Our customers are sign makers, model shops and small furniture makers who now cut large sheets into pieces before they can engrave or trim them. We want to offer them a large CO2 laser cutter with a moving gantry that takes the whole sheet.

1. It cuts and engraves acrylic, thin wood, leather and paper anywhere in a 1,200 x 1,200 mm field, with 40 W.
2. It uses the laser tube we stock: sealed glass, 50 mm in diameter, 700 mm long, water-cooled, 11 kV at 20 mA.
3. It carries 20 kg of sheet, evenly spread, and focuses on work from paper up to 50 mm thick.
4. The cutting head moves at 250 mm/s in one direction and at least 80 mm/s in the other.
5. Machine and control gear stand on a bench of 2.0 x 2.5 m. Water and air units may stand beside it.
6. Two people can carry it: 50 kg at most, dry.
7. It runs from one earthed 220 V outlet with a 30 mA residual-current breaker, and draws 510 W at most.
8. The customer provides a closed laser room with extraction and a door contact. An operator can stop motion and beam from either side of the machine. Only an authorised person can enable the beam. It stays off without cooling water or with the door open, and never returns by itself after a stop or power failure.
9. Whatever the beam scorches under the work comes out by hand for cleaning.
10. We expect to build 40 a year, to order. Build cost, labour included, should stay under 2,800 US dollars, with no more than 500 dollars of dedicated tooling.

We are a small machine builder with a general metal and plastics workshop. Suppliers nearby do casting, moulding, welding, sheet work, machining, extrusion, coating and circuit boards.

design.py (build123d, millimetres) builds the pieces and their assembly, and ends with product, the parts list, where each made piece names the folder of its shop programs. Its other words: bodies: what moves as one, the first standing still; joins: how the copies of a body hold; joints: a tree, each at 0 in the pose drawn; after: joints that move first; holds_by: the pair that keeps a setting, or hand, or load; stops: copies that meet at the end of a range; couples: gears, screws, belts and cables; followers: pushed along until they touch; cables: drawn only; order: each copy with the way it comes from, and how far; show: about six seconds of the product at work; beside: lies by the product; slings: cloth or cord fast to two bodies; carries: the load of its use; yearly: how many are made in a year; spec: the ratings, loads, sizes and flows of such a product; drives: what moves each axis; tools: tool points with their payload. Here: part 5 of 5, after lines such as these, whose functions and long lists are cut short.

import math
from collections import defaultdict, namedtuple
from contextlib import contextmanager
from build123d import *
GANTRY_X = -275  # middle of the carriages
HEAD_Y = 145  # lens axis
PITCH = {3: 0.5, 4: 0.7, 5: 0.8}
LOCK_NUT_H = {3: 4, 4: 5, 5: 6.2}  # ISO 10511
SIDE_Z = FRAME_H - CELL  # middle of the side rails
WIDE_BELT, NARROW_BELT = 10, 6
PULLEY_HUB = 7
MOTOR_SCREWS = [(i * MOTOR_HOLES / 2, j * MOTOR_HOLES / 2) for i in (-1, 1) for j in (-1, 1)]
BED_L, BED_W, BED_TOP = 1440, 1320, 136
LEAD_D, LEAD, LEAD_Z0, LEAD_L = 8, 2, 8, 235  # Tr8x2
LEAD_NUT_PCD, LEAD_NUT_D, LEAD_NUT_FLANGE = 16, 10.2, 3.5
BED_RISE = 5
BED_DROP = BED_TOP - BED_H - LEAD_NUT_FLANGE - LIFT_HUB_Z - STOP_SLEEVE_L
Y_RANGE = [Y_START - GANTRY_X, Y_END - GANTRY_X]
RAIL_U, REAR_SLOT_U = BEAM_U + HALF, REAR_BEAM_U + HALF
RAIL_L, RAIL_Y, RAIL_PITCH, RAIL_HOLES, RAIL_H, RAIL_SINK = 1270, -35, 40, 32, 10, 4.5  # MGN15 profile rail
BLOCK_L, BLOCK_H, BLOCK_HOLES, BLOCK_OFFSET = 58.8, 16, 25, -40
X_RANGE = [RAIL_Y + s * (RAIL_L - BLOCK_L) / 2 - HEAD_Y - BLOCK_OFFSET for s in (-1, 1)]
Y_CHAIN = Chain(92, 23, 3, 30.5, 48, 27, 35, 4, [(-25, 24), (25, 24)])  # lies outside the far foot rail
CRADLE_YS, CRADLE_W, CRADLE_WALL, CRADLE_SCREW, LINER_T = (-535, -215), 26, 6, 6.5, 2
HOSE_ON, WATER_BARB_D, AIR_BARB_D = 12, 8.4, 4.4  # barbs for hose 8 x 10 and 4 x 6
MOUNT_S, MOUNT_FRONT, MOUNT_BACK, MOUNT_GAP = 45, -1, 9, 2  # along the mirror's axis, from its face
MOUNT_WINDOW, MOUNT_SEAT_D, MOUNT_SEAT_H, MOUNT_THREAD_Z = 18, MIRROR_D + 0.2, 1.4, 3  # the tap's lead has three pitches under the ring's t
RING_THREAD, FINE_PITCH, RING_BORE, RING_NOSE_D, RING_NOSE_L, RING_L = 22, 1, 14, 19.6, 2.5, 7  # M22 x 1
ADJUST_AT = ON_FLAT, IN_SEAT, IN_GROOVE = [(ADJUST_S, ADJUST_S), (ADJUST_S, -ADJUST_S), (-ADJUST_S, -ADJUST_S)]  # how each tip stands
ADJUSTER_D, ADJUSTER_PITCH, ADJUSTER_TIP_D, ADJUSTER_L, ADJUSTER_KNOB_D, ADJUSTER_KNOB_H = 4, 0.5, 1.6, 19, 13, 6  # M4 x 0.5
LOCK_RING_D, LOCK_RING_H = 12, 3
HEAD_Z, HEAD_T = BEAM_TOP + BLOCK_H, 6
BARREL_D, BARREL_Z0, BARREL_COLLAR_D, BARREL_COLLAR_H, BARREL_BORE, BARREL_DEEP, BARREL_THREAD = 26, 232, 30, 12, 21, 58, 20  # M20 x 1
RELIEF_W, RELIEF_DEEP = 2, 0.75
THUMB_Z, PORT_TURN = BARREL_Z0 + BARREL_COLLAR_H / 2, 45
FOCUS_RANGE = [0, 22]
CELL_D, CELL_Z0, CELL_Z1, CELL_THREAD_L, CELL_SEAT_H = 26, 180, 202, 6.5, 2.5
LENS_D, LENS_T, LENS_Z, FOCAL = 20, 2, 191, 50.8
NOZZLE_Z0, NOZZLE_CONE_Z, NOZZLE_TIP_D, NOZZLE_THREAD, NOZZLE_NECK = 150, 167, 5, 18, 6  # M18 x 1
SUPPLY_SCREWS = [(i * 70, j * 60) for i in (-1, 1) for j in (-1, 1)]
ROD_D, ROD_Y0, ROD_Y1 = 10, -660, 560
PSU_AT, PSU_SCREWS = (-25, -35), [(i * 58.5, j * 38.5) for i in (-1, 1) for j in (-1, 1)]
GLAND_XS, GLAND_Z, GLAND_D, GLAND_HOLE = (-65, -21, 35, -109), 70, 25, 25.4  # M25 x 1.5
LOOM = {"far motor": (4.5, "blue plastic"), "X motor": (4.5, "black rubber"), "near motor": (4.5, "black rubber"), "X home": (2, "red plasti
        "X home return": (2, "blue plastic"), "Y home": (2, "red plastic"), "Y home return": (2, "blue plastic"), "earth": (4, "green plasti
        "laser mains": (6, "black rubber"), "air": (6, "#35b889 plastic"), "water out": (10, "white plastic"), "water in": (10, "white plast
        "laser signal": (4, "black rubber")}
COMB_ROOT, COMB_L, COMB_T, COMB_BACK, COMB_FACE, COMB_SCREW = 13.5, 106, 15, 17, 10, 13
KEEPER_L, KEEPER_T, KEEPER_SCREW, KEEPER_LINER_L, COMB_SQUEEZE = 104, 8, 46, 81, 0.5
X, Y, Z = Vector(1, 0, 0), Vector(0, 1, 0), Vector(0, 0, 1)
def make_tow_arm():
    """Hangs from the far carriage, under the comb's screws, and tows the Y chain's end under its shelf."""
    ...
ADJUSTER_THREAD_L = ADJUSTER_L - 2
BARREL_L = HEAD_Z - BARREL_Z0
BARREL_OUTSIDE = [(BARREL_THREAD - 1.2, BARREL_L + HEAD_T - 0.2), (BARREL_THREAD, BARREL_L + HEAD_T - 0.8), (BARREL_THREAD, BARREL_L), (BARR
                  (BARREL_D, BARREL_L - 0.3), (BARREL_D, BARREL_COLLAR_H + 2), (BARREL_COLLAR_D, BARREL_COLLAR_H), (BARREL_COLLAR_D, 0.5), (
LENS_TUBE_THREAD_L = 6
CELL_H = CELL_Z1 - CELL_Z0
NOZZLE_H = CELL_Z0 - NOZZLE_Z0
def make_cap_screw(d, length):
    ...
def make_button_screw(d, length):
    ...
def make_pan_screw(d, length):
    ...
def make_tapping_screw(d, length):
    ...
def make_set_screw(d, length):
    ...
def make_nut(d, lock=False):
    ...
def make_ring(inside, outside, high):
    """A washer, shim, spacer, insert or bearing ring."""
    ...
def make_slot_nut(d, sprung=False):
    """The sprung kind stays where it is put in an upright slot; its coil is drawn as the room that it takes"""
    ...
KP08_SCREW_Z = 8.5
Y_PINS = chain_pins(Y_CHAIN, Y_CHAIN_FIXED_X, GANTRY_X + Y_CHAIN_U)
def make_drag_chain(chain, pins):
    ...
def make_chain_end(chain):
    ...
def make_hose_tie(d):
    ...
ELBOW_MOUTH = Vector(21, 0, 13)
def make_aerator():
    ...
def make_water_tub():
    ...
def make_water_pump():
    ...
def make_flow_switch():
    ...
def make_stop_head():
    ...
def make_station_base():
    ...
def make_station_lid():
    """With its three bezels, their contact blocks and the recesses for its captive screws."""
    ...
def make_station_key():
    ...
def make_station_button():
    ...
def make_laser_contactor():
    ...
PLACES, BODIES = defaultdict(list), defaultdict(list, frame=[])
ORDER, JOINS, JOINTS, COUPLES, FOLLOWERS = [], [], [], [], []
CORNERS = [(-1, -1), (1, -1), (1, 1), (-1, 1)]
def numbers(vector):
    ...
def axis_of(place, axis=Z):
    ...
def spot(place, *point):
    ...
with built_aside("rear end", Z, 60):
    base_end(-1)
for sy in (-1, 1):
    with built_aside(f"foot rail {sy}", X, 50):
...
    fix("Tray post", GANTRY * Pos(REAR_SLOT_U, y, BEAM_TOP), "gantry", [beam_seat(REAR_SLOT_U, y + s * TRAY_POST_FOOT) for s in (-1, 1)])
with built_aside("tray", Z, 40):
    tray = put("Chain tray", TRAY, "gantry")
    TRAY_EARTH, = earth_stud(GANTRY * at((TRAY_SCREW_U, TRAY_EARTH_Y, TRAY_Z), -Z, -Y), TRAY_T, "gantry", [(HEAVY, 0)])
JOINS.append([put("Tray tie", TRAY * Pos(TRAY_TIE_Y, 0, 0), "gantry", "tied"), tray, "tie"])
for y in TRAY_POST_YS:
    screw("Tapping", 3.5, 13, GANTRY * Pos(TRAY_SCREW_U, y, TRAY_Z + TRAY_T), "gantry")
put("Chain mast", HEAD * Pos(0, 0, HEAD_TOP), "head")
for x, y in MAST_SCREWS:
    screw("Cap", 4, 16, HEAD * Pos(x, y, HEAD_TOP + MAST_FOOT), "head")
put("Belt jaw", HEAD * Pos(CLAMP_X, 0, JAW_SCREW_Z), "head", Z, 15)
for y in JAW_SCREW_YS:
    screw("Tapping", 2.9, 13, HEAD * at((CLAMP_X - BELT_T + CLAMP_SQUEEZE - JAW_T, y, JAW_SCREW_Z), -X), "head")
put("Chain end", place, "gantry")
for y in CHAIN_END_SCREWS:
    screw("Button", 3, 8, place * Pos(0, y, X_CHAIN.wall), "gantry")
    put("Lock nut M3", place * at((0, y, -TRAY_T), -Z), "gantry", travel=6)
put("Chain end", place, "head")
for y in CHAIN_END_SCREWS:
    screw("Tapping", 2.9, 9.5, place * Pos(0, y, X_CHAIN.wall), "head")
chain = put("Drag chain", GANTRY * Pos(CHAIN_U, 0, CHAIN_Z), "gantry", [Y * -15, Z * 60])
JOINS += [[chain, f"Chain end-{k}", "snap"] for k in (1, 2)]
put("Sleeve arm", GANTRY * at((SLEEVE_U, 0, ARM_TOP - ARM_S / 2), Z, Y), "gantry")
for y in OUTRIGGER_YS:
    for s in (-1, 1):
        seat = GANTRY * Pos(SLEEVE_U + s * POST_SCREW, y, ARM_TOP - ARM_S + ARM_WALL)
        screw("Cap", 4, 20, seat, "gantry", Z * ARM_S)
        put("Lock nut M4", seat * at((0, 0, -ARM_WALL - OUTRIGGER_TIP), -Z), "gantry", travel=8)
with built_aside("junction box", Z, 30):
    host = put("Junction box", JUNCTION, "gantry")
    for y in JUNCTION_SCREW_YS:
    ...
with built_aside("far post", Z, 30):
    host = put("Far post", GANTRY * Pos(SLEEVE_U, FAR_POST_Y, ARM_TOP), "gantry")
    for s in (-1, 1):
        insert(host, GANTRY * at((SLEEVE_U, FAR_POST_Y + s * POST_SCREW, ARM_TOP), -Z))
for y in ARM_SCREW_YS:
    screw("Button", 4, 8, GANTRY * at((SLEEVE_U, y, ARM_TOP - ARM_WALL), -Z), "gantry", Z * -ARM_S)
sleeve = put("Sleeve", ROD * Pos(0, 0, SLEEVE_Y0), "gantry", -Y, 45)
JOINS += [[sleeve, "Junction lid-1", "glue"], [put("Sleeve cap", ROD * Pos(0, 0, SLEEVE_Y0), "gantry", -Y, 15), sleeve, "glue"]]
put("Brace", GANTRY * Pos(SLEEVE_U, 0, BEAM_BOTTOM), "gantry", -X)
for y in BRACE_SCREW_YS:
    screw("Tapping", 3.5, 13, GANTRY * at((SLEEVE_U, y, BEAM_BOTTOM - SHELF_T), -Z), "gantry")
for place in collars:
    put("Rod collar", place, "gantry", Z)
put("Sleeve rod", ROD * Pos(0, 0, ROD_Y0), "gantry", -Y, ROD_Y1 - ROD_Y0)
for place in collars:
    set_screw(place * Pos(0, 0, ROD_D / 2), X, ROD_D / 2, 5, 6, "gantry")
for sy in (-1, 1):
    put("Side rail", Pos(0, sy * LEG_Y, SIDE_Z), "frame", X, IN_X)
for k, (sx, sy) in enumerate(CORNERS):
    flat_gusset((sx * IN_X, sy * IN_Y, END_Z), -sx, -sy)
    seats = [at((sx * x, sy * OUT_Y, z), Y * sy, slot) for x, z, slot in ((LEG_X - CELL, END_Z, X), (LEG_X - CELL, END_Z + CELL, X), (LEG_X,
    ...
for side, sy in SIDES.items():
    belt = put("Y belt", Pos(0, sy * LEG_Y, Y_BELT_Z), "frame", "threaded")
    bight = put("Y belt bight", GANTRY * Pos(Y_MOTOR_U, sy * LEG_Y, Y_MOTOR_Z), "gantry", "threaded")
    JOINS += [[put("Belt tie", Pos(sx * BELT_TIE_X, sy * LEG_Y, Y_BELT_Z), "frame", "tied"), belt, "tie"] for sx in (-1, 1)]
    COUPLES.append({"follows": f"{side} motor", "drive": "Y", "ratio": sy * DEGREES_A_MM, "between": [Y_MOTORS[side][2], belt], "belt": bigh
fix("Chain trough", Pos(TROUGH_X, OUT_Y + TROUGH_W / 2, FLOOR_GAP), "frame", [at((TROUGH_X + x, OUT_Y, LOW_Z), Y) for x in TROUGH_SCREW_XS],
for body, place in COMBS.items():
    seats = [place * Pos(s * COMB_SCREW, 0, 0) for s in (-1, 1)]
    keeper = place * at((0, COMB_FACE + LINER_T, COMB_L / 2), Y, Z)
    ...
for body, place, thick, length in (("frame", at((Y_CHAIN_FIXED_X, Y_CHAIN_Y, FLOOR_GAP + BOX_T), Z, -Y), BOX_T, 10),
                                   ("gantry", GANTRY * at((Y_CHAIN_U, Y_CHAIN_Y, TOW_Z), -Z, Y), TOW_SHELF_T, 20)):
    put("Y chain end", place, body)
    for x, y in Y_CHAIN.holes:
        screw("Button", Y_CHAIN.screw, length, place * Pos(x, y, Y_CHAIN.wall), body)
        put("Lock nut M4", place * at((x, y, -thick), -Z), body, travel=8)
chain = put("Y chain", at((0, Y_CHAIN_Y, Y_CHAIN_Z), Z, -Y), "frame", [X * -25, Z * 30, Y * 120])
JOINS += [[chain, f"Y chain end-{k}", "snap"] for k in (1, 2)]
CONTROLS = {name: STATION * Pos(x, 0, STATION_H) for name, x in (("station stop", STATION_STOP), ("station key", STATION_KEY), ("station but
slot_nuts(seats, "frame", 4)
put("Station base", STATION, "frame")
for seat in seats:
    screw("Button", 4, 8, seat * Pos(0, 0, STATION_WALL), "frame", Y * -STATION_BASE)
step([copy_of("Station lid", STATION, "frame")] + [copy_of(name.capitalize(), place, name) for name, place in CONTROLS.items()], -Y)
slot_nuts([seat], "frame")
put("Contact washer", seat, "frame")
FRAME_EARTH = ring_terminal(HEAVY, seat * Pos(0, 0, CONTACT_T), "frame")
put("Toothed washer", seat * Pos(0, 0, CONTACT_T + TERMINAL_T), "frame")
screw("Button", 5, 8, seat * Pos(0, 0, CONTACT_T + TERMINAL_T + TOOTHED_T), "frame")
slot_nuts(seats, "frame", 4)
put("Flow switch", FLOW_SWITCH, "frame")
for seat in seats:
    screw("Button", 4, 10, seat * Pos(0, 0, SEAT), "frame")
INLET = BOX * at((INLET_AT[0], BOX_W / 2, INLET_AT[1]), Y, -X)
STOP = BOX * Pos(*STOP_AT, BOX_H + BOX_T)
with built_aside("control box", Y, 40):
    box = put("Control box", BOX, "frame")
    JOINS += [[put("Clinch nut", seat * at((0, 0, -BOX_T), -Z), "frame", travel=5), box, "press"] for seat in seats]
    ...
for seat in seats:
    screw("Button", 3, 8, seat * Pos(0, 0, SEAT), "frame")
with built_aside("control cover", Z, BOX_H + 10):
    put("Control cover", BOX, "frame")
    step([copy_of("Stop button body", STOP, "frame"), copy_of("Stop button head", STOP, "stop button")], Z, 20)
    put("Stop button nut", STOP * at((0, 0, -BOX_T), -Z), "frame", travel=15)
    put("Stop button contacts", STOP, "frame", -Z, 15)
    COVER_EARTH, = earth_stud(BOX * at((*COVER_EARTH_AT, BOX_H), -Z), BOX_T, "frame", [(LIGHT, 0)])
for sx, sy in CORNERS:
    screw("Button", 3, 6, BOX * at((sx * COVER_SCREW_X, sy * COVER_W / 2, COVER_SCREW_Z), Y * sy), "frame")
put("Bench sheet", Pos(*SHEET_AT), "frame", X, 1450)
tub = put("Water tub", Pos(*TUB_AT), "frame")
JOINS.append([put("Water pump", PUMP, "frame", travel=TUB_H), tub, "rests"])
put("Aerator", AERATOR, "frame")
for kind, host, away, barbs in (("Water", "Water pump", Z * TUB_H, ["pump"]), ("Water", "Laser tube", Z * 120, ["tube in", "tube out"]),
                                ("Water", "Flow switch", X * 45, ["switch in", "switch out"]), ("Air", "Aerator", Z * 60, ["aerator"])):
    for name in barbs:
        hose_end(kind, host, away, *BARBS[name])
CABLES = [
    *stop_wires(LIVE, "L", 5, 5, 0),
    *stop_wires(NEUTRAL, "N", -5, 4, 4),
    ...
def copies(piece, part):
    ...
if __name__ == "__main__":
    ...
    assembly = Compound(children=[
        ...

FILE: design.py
        *copies("Tow arm", make_tow_arm()),  # Tow arm
        *copies("Y chain end", make_chain_end(Y_CHAIN)),  # Y chain end
        *copies("Y chain", make_drag_chain(Y_CHAIN, Y_PINS)),  # Y chain
        *copies("Laser contactor", make_laser_contactor()),  # Laser contactor
        *copies("Station base", make_station_base()),  # Station base
        *copies("Station lid", make_station_lid()),  # Station lid
        *copies("Station stop", make_stop_head()),  # Station stop
        *copies("Station key", make_station_key()),  # Station key
        *copies("Station button", make_station_button()),  # Station button
        *copies("Flow switch", make_flow_switch()),  # Flow switch
        *copies("Water tub", make_water_tub()),  # Water tub
        *copies("Water pump", make_water_pump()),  # Water pump
        *copies("Aerator", make_aerator()),  # Aerator
        *copies("Water hose end", make_ring(8, 10, HOSE_ON)),  # Water hose end
        *copies("Water hose tie", make_hose_tie(10)),  # Water hose tie
        *copies("Air hose end", make_ring(4, 6, HOSE_ON)),  # Air hose end
        *copies("Air hose tie", make_hose_tie(6)),  # Air hose tie
        *copies("Button screw M3x4", make_button_screw(3, 4)),  # Button screw M3x4
        *copies("Button screw M3x6", make_button_screw(3, 6)),  # Button screw M3x6
        *copies("Button screw M3x8", make_button_screw(3, 8)),  # Button screw M3x8
        *copies("Button screw M4x10", make_button_screw(4, 10)),  # Button screw M4x10
        *copies("Button screw M4x20", make_button_screw(4, 20)),  # Button screw M4x20
        *copies("Button screw M4x35", make_button_screw(4, 35)),  # Button screw M4x35
        *copies("Button screw M4x8", make_button_screw(4, 8)),  # Button screw M4x8
        *copies("Button screw M5x10", make_button_screw(5, 10)),  # Button screw M5x10
        *copies("Button screw M5x20", make_button_screw(5, 20)),  # Button screw M5x20
        *copies("Button screw M5x35", make_button_screw(5, 35)),  # Button screw M5x35
        *copies("Button screw M5x40", make_button_screw(5, 40)),  # Button screw M5x40
        *copies("Button screw M5x6", make_button_screw(5, 6)),  # Button screw M5x6
        *copies("Button screw M5x8", make_button_screw(5, 8)),  # Button screw M5x8
        *copies("Cap screw M2.5x8", make_cap_screw(2.5, 8)),  # Cap screw M2.5x8
        *copies("Cap screw M3x10", make_cap_screw(3, 10)),  # Cap screw M3x10
        *copies("Cap screw M3x12", make_cap_screw(3, 12)),  # Cap screw M3x12
        *copies("Cap screw M3x25", make_cap_screw(3, 25)),  # Cap screw M3x25
        *copies("Cap screw M3x45", make_cap_screw(3, 45)),  # Cap screw M3x45
        *copies("Cap screw M3x8", make_cap_screw(3, 8)),  # Cap screw M3x8
        *copies("Cap screw M4x12", make_cap_screw(4, 12)),  # Cap screw M4x12
        *copies("Cap screw M4x16", make_cap_screw(4, 16)),  # Cap screw M4x16
        *copies("Cap screw M4x20", make_cap_screw(4, 20)),  # Cap screw M4x20
        *copies("Cap screw M5x30", make_cap_screw(5, 30)),  # Cap screw M5x30
        *copies("Cap screw M5x40", make_cap_screw(5, 40)),  # Cap screw M5x40
        *copies("Cap screw M5x50", make_cap_screw(5, 50)),  # Cap screw M5x50
        *copies("Nut M2.5", make_nut(2.5)),  # Nut M2.5
        *copies("Nut M3", make_nut(3)),  # Nut M3
        *copies("Nut M5", make_nut(5)),  # Nut M5
        *copies("Pan screw M4x12", make_pan_screw(4, 12)),  # Pan screw M4x12
        *copies("Pan screw M5x10", make_pan_screw(5, 10)),  # Pan screw M5x10
        *copies("Pan screw M5x40", make_pan_screw(5, 40)),  # Pan screw M5x40
        *copies("Set screw M3x3", make_set_screw(3, 3)),  # Set screw M3x3
        *copies("Set screw M3x5", make_set_screw(3, 5)),  # Set screw M3x5
        *copies("Set screw M4x5", make_set_screw(4, 5)),  # Set screw M4x5
        *copies("Set screw M5x6", make_set_screw(5, 6)),  # Set screw M5x6
        *copies("Slot nut M3", make_slot_nut(3)),  # Slot nut M3
        *copies("Slot nut M5", make_slot_nut(5)),  # Slot nut M5
        *copies("Sprung slot nut M4", make_slot_nut(4, sprung=True)),  # Sprung slot nut M4
        *copies("Sprung slot nut M5", make_slot_nut(5, sprung=True)),  # Sprung slot nut M5
        *copies("Tapping screw 2.2x13", make_tapping_screw(2.2, 13)),  # Tapping screw 2.2x13
        *copies("Tapping screw 2.9x13", make_tapping_screw(2.9, 13)),  # Tapping screw 2.9x13
        *copies("Tapping screw 2.9x9.5", make_tapping_screw(2.9, 9.5)),  # Tapping screw 2.9x9.5
        *copies("Tapping screw 3.5x13", make_tapping_screw(3.5, 13)),  # Tapping screw 3.5x13
    ])


# ======== The product ========
def thread(male, d, start, end, pitch=None):
    return {"male": male, "d": d, "pitch": pitch or PITCH[d], "from": numbers(start), "to": numbers(end)}


def along_z(male, d, z0, z1, pitch=None, x=0, y=0):
    return thread(male, d, (x, y, z0), (x, y, z1), pitch)


def made(material, finish, *names, **more):
    return {name: {"folder": name.lower().replace(" ", "_"), "material": material, "finish": finish, **more} for name in names}


def bought(name, material, finish, grams, threads=None, **more):
    return {"bought": name, "material": material, "finish": finish, "grams": grams, **({"threads": threads} if threads else {}), **more}


def pulley_threads(d, shaft, hub):
    return [thread(False, d, way * shaft / 2 + Z * PULLEY_HUB / 2, way * hub / 2 + Z * PULLEY_HUB / 2) for way in (X, Y)]


ALUMINIUM, ANODISED = "aluminium 6061-T6", "#161616 anodised aluminium"
STANDARDS = {"Cap": "ISO4762", "Button": "ISO7380", "Pan": "ISO7045", "Set": "ISO4026", "Countersunk": "ISO10642", "Tapping": "TAPPING"}
MOTOR = "stepper motor NEMA 17, 42 x 48, 1.8 deg, 1.7 A, 0.55 N m, D shaft 5"
RAIL = f"profile rail and carriage miniature 15, long, {RAIL_L} long, 6.37 kN"
LEAD_SCREW = "lead screw Tr8x2, 235 long, with brass flange nut"
KP08 = "pillow block KP08, shaft 8, 15 high, bolts 42 apart"
Y_BELT = "timing belt round-tooth 2 mm, 10 wide, open, 1680 long"
CHAIN = "drag chain 10 x 12, R20, 46 links, with end brackets"
WIDE_CHAIN = "drag chain 17 x 80, R48, 27 links, with end brackets"
LASER = "CO2 laser tube 40 W, 50 x 700, water-cooled, 11 kV 20 mA"
SWITCH = "roller lever microswitch KW12, 20 x 10, 5 A"
BUTTON = "latching emergency stop button 22 mm, mushroom head 40, 2 NC, 250 V 10 A"
CONTROL_STATION = "control station 136 x 68 x 53 with cable gland, 24 V 6 A: latching emergency stop button 1 NC, key switch 1 NO, lit push button 1 NO"
GLAND = "cable gland M25 x 1.5, nylon, with multi-hole seal and locknut"
MAINS = "mains inlet IEC C14 with rocker switch and 5 A fuse, 250 V"

PIECES = {
    **made("aluminium 6063-T6", "aluminium", "Side rail", "Foot rail", "End rail", "Leg", "Bed side", "Bed bearer", "Gantry beam", "Chain tray", "Loom keeper"),
    **made("aluminium 5052-H32", "aluminium", "Bed slat", "Bearer cap", "Bench sheet", "Chain trough"),
    **made("aluminium 6063-T6", ANODISED, "Sleeve arm"),
    **made("PETG", "black plastic", "Foot", "Left corner", "Right corner", "Belt slider", "Wing knob", "Nut bracket", "Lift arm", "Carriage pod", "Rail stop", "Far rail stop",
           "Motor bridge", "Idler bridge", "Switch arm", "Tray post", "Tube cradle", "Mirror block", "Chain mast", "Belt jaw", "Supply hood", "Near post",
           "Far post", "Sleeve cap", "Brace", "Junction box", "Junction lid", "Outrigger", "Loom comb", "Lead hanger", "Switch post", "Tow arm", "Cord grip", "Box stay"),
    **made(ALUMINIUM, ANODISED, "Outer plate", "Inner plate", "Mirror stand", "Head block"),
    **made(ALUMINIUM, "aluminium", "Supply shelf"),  # bare, so that it earths the laser supply's case and the beams' slot nuts
    **made(ALUMINIUM, ANODISED, "Head plate", threads=[along_z(False, BARREL_THREAD, 0, HEAD_T, FINE_PITCH)]),
    **made(ALUMINIUM, ANODISED, "Mirror plate", threads=[along_z(False, RING_THREAD, MOUNT_BACK, MOUNT_THREAD_Z, FINE_PITCH)]
           + [along_z(False, ADJUSTER_D, MOUNT_BACK, MOUNT_FRONT, ADJUSTER_PITCH, x, y) for x, y in ADJUST_AT]),
    **made(ALUMINIUM, ANODISED, "Mirror ring", threads=[along_z(True, RING_THREAD, RING_NOSE_L, RING_L, FINE_PITCH)]),

    **made(ALUMINIUM, ANODISED, "Barrel", threads=[along_z(True, BARREL_THREAD, BARREL_L + RELIEF_W, BARREL_OUTSIDE[0][1], FINE_PITCH)]),
    **made(ALUMINIUM, ANODISED, "Lens tube", threads=[along_z(True, RING_THREAD, -LENS_TUBE_THREAD_L, -RELIEF_W, FINE_PITCH)]),
    **made(ALUMINIUM, "#7a1020 anodised aluminium", "Lens cell",
           threads=[along_z(False, RING_THREAD, CELL_H, CELL_H - CELL_THREAD_L, FINE_PITCH), along_z(False, NOZZLE_THREAD, 0, NOZZLE_NECK + 2, FINE_PITCH)]),
    **made(ALUMINIUM, ANODISED, "Nozzle", threads=[along_z(True, NOZZLE_THREAD, NOZZLE_H + RELIEF_W, NOZZLE_H + NOZZLE_NECK, FINE_PITCH)]),
    **made("brass C360", "brass", "Adjuster", threads=[along_z(True, ADJUSTER_D, 0, ADJUSTER_THREAD_L, ADJUSTER_PITCH)]),
    **made("brass C360", "brass", "Lock ring", threads=[along_z(False, ADJUSTER_D, 0, LOCK_RING_H, ADJUSTER_PITCH)]),
    **made("acetal (POM)", "black plastic", "V wheel"),
    **made("stainless steel 304", "stainless steel", "Mirror spring"),
    **made("mild steel S235", "black paint", "Sleeve rod"),
    **made("PVC", "black plastic", "Sleeve"),
    **made("steel DC01", "black paint", "Control box", "Control cover"),
    **made("FR4", "green plastic", "Controller board"),
    **{name: {"bought": f"{STANDARDS[name.split()[0]]} {name.split()[-1]}", "finish": "zinc steel"} for name in PLACES if name.split()[0] in STANDARDS},
    "Tension bolt": {"bought": "ISO4017 M5x30"},
    "Earth stud": {"bought": "ISO7380 M5x16"},
    **{f"Nut M{d}": {"bought": f"ISO4032 M{d}"} for d in (2.5, 3, 5)},
    **{f"Lock nut M{d}": {"bought": f"ISO10511 M{d}"} for d in LOCK_NUT_H},
    **{f"Washer M{d}": {"bought": f"ISO7089 M{d}"} for d in (3, 5)},
    "Insert M4": {"bought": "INSERT M4x6"},
    "Clinch nut": {"bought": "CLINCH M3"},
    "Standoff": {"bought": "STANDOFF M3x8"},
    "Rubber pad": {"bought": "FOOT 20x3"},
    "Lens O-ring": {"bought": "ORING 16x1.5"},
    "Bearing inner ring": {"bought": "BEARING 625"},  # the sealed 625-2RS
    "Bearing outer ring": {"bought": "BEARING 625"},
    **{f"Slot nut M{d}": bought(f"hammer nut for profile 20, slot 6, M{d}, steel", "mild steel", "zinc steel", grams, [along_z(False, d, 1.3, -3.1)]) for d, grams in ((3, 1.4), (5, 1))},
    **{f"Sprung slot nut M{d}": bought(f"self-holding sprung hammer nut for profile 20, slot 6, M{d}, steel", "mild steel", "zinc steel", grams, [along_z(False, d, 1.3, -3.1)])
       for d, grams in ((4, 1.3), (5, 1.1))},
    "Contact washer": bought("serrated contact washer NF E 25-511 L, M5, 16 across", "spring steel", "zinc steel", 2),
    "Stop sleeve": bought("plain spacer 8.2 x 12 x 8, nylon", "pa66", "white plastic", 0.6),
    "Thrust washer": bought("large washer 8.4 x 22 x 2, nylon", "pa66", "white plastic", 0.7),
    "Large washer": bought("large or penny washer ISO7093 M5, 15 x 1, zinc steel", "mild steel", "zinc steel", 1.2),
    "Toothed washer": bought("toothed lock washer (star washer) DIN 6797 A M5", "spring steel", "zinc steel", 0.2),
    "Thick washer": bought("heavy washer DIN 7349 M5, 15 x 2", "mild steel", "zinc steel", 2.4),
    "Shim": bought("precision shim 5 x 8 x 1", "stainless steel 304", "stainless steel", 0.2),
    "Wheel spacer": bought("plain spacer 5 x 8 x 6", "aluminium", "aluminium", 0.5),
    "Idler spacer": bought("plain spacer 5 x 8 x 5", "aluminium", "aluminium", 0.4),
    "Eccentric spacer": bought("eccentric spacer for V wheels, bore 5, 6 high", "stainless steel 303", "stainless steel", 3),
    "Gusset": bought("die-cast corner bracket 2028 for profile 20", "aluminium", "aluminium", 12),
    "Thumb screw": bought("knurled thumb screw M3 x 10, low, head 12 x 2.5", "mild steel", "blackened steel", 2.6, [along_z(True, 3, 0, -10)]),
    **{name: bought(f"shaft collar DIN 705, bore {d}", "mild steel", finish, grams, [thread(False, d // 2, (d / 2, 0, d / 2), (d, 0, d / 2))])
       for name, d, finish, grams in (("Lift collar", LEAD_D, "zinc steel", 9), ("Rod collar", ROD_D, "blackened steel", 18))},
    "Motor caps": bought(MOTOR, "die-cast aluminium", "dark grey paint", 53, [along_z(False, 3, 0, -4.5, x=x, y=y) for x, y in MOTOR_SCREWS]),
    "Motor stator": bought(MOTOR, "laminated steel", "black paint", 313),
    "Motor shaft": bought(MOTOR, "stainless steel 303", "ground steel", 4),
    "Motor plug": bought(MOTOR, "pa6", "white plastic", 1),
    "Wide pulley": bought("timing pulley GT2, 20 teeth, 10 mm belt, bore 5", "aluminium 6061", "aluminium", 7, pulley_threads(3, 5, 16)),
    "Narrow pulley": bought("timing pulley GT2, 20 teeth, 6 mm belt, bore 5", "aluminium 6061", "aluminium", 6, pulley_threads(3, 5, 16)),
    "Lift pulley": bought("timing pulley GT2, 60 teeth, 6 mm belt, bore 8", "aluminium 6061", "aluminium", 31.5, pulley_threads(4, LEAD_D, 20)),
    **{f"{size} idler{part}": bought(f"smooth idler pulley on ball bearings, 18 mm, {belt} mm belt, bore 5", material, material, grams)
       for size, belt in (("Wide", WIDE_BELT), ("Narrow", NARROW_BELT)) for part, material, grams in (("", "aluminium", 3), (" hub", "steel", 3))},
    "Pillow block": bought(KP08, "zinc", "aluminium", 30),
    "Pillow block ring": bought(KP08, "bearing steel", "steel", 7, [thread(False, 3, (-LEAD_D / 2, 0, KP08_SCREW_Z), (-6, 0, KP08_SCREW_Z))]),
    "Lead screw": bought(LEAD_SCREW, "stainless steel 304", "stainless steel", 75),
    "Lead nut": bought(LEAD_SCREW, "brass", "brass", 12, [along_z(False, 3, 0, -LEAD_NUT_FLANGE, x=s * LEAD_NUT_PCD / 2) for s in (-1, 1)]),
    "Lift belt": bought("timing belt round-tooth 2 mm, 6 wide, endless, 6000 long, 3000 teeth", "rubber", "black rubber", 45, flexible=True),
    "X belt": bought("timing belt round-tooth 2 mm, 6 wide, open, 2904 long", "rubber", "black rubber", 21, flexible=True),
    "Y belt": bought(Y_BELT, "rubber", "black rubber", 19, flexible=True),
    "Y belt bight": bought(Y_BELT, "rubber", "black rubber", 1.5, flexible=True),
    **{name: bought("cable tie 2.5 x 100, nylon, 80 N", "pa66", "white plastic", 0.2, flexible=True) for name in ("Belt tie", "Water hose tie", "Air hose tie", "Tray tie")},
    **{name: bought("cable tie 4.8 x 300, nylon, 220 N", "pa66", f"{colour} plastic", 1.5, flexible=True)
       for name, colour in (("Tube strap", "black"), ("Boot tie", "white"), ("Hose strap", "white"))},
    "Profile rail": bought(RAIL, "bearing steel", "ground steel", 1336),
    "Rail block": bought(RAIL, "bearing steel", "blackened steel", 92,
                         [along_z(False, 3, BLOCK_H, BLOCK_H - 4, x=i * BLOCK_HOLES / 2, y=j * BLOCK_HOLES / 2) for i, j in CORNERS]),
    "Drag chain": bought(CHAIN, "pa6", "black plastic", 50, flexible=True),  # stiff links that hinge on each other, drawn as one piece that bends
    "Chain end": bought(CHAIN, "pa6", "black plastic", 1.5),
    "Y chain": bought(WIDE_CHAIN, "pa6", "black plastic", 480, flexible=True),  # likewise
    "Y chain end": bought(WIDE_CHAIN, "pa6", "black plastic", 17),
    "Laser tube": bought(LASER, "glass", "clear", 850),
    "Tube mirrors": bought(LASER, "stainless steel 304", "stainless steel", 120),
    "Cathode boot": bought("silicone sleeve 4 x 12, 20 long, 40 kV", "silicone rubber", "black rubber", 2.5),
    "Anode boot": bought("silicone end boot for a 50 mm tube, wall 3, 87 long, with lead spout, 40 kV", "silicone rubber", "clear", 60),
    "Keeper liner": bought(f"self-adhesive rubber strip {COMB_T} x {LINER_T}, {KEEPER_LINER_L} long", "rubber", "black rubber", 3),
    "Water hose end": bought("silicone hose 8 x 10", "silicone rubber", "white plastic", 0.4),
    "Air hose end": bought("soft polyurethane hose 4 x 6", "polyurethane rubber", LOOM["air"][1], 0.2),
    "Cradle liner": bought("self-adhesive rubber strip 20 x 2, 75 long", "rubber", "black rubber", 3.5),
    "Mirror": bought("CO2 laser mirror, gold-coated silicon, 20 x 3", "silicon", "gold", 2.2),
    "Lens": bought(f"zinc selenide focusing lens 20 x 2, focal length {FOCAL}", "zinc selenide", "#f0b020 plastic", 3.3),
    "Air elbow": bought("push-in elbow M5, 6 mm tube, swivelling, 10 bar", "pbt", "black plastic", 6.7, [along_z(True, 5, 0, -4)]),
    "Aerator": bought("aerator air pump 220 V 25 W, 45 l/min", "aluminium", "black paint", 1100),
    "Water pump": bought("submersible water pump 220 V 35 W, 1500 l/h, 3 m head", "abs", "black plastic", 550),
    "Water tub": bought("plastic tub 20 l, 400 x 280 x 200", "pp", "white plastic", 670),
    "Flow switch": bought("water flow switch, reed contact, 8 mm barbs", "pa6", "black plastic", 35),
    "Laser supply": bought("CO2 laser power supply 220 V 300 W for a 40 W tube, 165 x 145 x 90, with fan and milliammeter", "aluminium", "black paint", 1400,
                           [along_z(False, 4, 0, 8, x=x, y=y) for x, y in SUPPLY_SCREWS]),
    "Motor supply": bought("enclosed power supply 24 V 150 W, 6.5 A, 159 x 97 x 30", "aluminium", "aluminium", 480, [along_z(False, 3, 0, 3.5, x=x, y=y) for x, y in PSU_SCREWS]),
    "Home switch": bought(SWITCH, "pbt", "black plastic", 1.6),
    "Home switch lever": bought(SWITCH, "stainless steel 301", "stainless steel", 0.25),
    "Stop button body": bought(BUTTON, "pa6", "black plastic", 14, [along_z(True, 22, -13, -0.5, 1.5)]),
    "Stop button head": bought(BUTTON, "pa6", "red plastic", 14),
    "Stop button nut": bought(BUTTON, "pa6", "grey plastic", 4, [along_z(False, 22, 0, 6, 1.5)]),
    "Stop button contacts": bought(BUTTON, "pa6", "grey plastic", 28),
    "Station base": bought(CONTROL_STATION, "pc", "dark grey plastic", 80),
    "Station lid": bought(CONTROL_STATION, "pc", "yellow plastic", 170),
    "Station stop": bought(CONTROL_STATION, "pa6", "red plastic", 14),
    "Station key": bought(CONTROL_STATION, "brass", "chrome", 20),
    "Station button": bought(CONTROL_STATION, "pc", "orange plastic", 1),
    "Laser contactor": bought("power relay with flanges and tabs, 2 poles NO, 250 V 30 A, coil 24 V 1.7 W", "pbt", "black plastic", 86),
    "Mains inlet": bought(MAINS, "pa6", "black plastic", 28),
    "Mains rocker": bought(MAINS, "pc", "red plastic", 1.5),
    "Cable gland": bought(GLAND, "pa6", "black plastic", 19, [along_z(True, GLAND_D, 0, -9, 1.5)]),
    "Gland nut": bought(GLAND, "pa6", "black plastic", 2.8, [along_z(False, GLAND_D, 0, 6, 1.5)]),
    "Earth terminal": bought("crimp ring terminal M5 for 1.5 mm2", "copper, tinned", "tin", 0.8),
    "Heavy earth terminal": bought("crimp ring terminal M5 for 4 mm2", "copper, tinned", "tin", 1.6),
    "Terminal strip": bought("terminal strip, 6 poles, 2.5 mm2, 450 V, 24 A", "pa6", "white plastic", 13),
}

product = {
    "name": "Open-frame CO2 laser cutter, 1200 x 1200, 40 W",
    "yearly": 40,
    "pieces": PIECES,
    "bodies": dict(BODIES),
    "joins": JOINS,
    # The mirror adjusters under their lock rings, the wing knobs and the eccentric spacers are drawn as set and locked, without joints
    "joints": [
        {"name": "Y", "type": "slide", "on": "frame", "moves": "gantry", "at": [GANTRY_X, 0, SIDE_Z], "axis": [1, 0, 0], "range": Y_RANGE},
        {"name": "X", "type": "slide", "on": "gantry", "moves": "head", "at": [GANTRY_X + RAIL_U, HEAD_Y + BLOCK_OFFSET, HEAD_Z], "axis": [0, 1, 0], "range": X_RANGE},
        {"name": "bed", "type": "slide", "on": "frame", "moves": "bed", "at": [0, 0, BED_TOP], "axis": [0, 0, 1], "range": [-BED_DROP, BED_RISE]},
        {"name": "focus lock", "type": "screw", "on": "head", "moves": "focus lock", "at": numbers(THUMB.position), "axis": numbers(axis_of(THUMB)),
         "pitch": PITCH[3], "range": [0, 180]},  # half a turn frees the lens tube; the screw can also come right out
        {"name": "focus", "type": "slide", "on": "head", "moves": "lens tube", "at": numbers(spot(HEAD, 0, 0, THUMB_Z)), "axis": [0, 0, 1], "range": FOCUS_RANGE,
         "after": {"focus lock": 180}, "holds_by": ["Thumb screw-1", "Lens tube-1"]},
        {"name": "stop button", "type": "slide", "on": "frame", "moves": "stop button", "at": numbers(spot(STOP, 0, 0, 39)), "axis": [0, 0, -1], "range": [0, 5]},
        {"name": "mains switch", "type": "hinge", "on": "frame", "moves": "mains switch", "at": numbers(spot(INLET, 0, 14, 2)), "axis": numbers(axis_of(INLET, Y)), "range": [0, 18]},
        *[{"name": name, "type": kind, "on": "frame", "moves": name, "at": numbers(spot(CONTROLS[name], 0, 0, 11)), "axis": [0, 1, 0], "range": [0, end]}
          for name, kind, end in (("station stop", "slide", 5), ("station key", "hinge", 90), ("station button", "slide", 3))],
        *JOINTS,
    ],
    "stops": [
        {"joint": "Y", "at": Y_RANGE[0], "between": ["Outer plate-1", "Right corner-1"]},
        {"joint": "Y", "at": Y_RANGE[1], "between": ["Outer plate-1", "Left corner-1"]},
        {"joint": "X", "at": X_RANGE[0], "between": ["Rail block-1", RAIL_STOPS[0]]},
        {"joint": "X", "at": X_RANGE[1], "between": ["Rail block-1", RAIL_STOPS[1]]},
        {"joint": "bed", "at": -BED_DROP, "between": ["Lead nut-1", "Stop sleeve-1"]},
        {"joint": "bed", "at": BED_RISE, "between": ["Thrust washer-1", "Lift collar-1"]},
    ],
    "couples": COUPLES,  # V wheels and Y idlers also roll along, and it is the lift belt that turns all four screws alike
    "followers": FOLLOWERS,
    "slings": [["Drag chain-1", "gantry", "head"], ["Y chain-1", "frame", "gantry"]],  # they roll out in tray and trough, and are never taut
    # Rated: the belts' working pull. Peak: half the motors' holding torque at a 6.37 mm pitch radius; on the bed, 3:1 and a 2 mm lead at 25 %.
    "drives": [
        {"joint": "Y", "by": list(Y_MOTORS["near"][:2]), "rated": 56, "peak": 86, "speed": 100},
        {"joint": "X", "by": list(X_MOTOR[:2]), "rated": 26, "peak": 43, "speed": 300},
        {"joint": "bed", "by": list(LIFT_MOTOR[:2]), "rated": 390, "peak": 640, "speed": 4},
    ],
    "tools": [{"on": "Nozzle-1", "at": numbers(spot(HEAD, 0, 0, NOZZLE_Z0)), "payload_kg": 0}],
    "cables": CABLES,
    "order": ORDER,
    "show": [
        {"move": {"bed": -35, "Y": 150, "X": -300}, "seconds": 1},
        {"move": {"bed": 0, "station key": 90}, "seconds": 0.5},
        {"move": {"station button": 3}, "seconds": 0.15},
        {"move": {"station button": 0}, "seconds": 0.15},
        {"move": {"Y": 800}, "light": True, "seconds": 1.3, "steady": True},
        {"move": {"X": 350}, "light": True, "seconds": 1.2, "steady": True},
        {"move": {"Y": 450}, "light": True, "seconds": 0.8, "steady": True},
        {"move": {"Y": 150, "X": -300}, "light": True, "seconds": 1.2, "steady": True},
        {"move": {"Y": 0, "X": 0}, "light": False, "seconds": 0.7},
    ],
    "carries": [{"on": BED_SLATS, "newtons": 200}],
    "beside": ["Bench sheet-1", "Water tub-1", "Water pump-1", "Aerator-1", "Air hose end-1", "Air hose tie-1", "Water hose end-1", "Water hose tie-1"],
    "spec": {
        "grams": 44000,
        "volts": 220,
        "watts": 510,
        "flows": [{"of": "air", "bar": 0.3, "in": numbers(spot(ELBOW, ELBOW_MOUTH - X)), "out": numbers(spot(HEAD, 0, 0, NOZZLE_Z0 + 1)), "bore": 2},
                  {"of": "water", "bar": 0.2, "in": numbers(spot(TUBE, NIPPLES[1] + Z)), "out": numbers(spot(TUBE, NIPPLES[0] - Z)), "bore": 3.5}],
    },
}
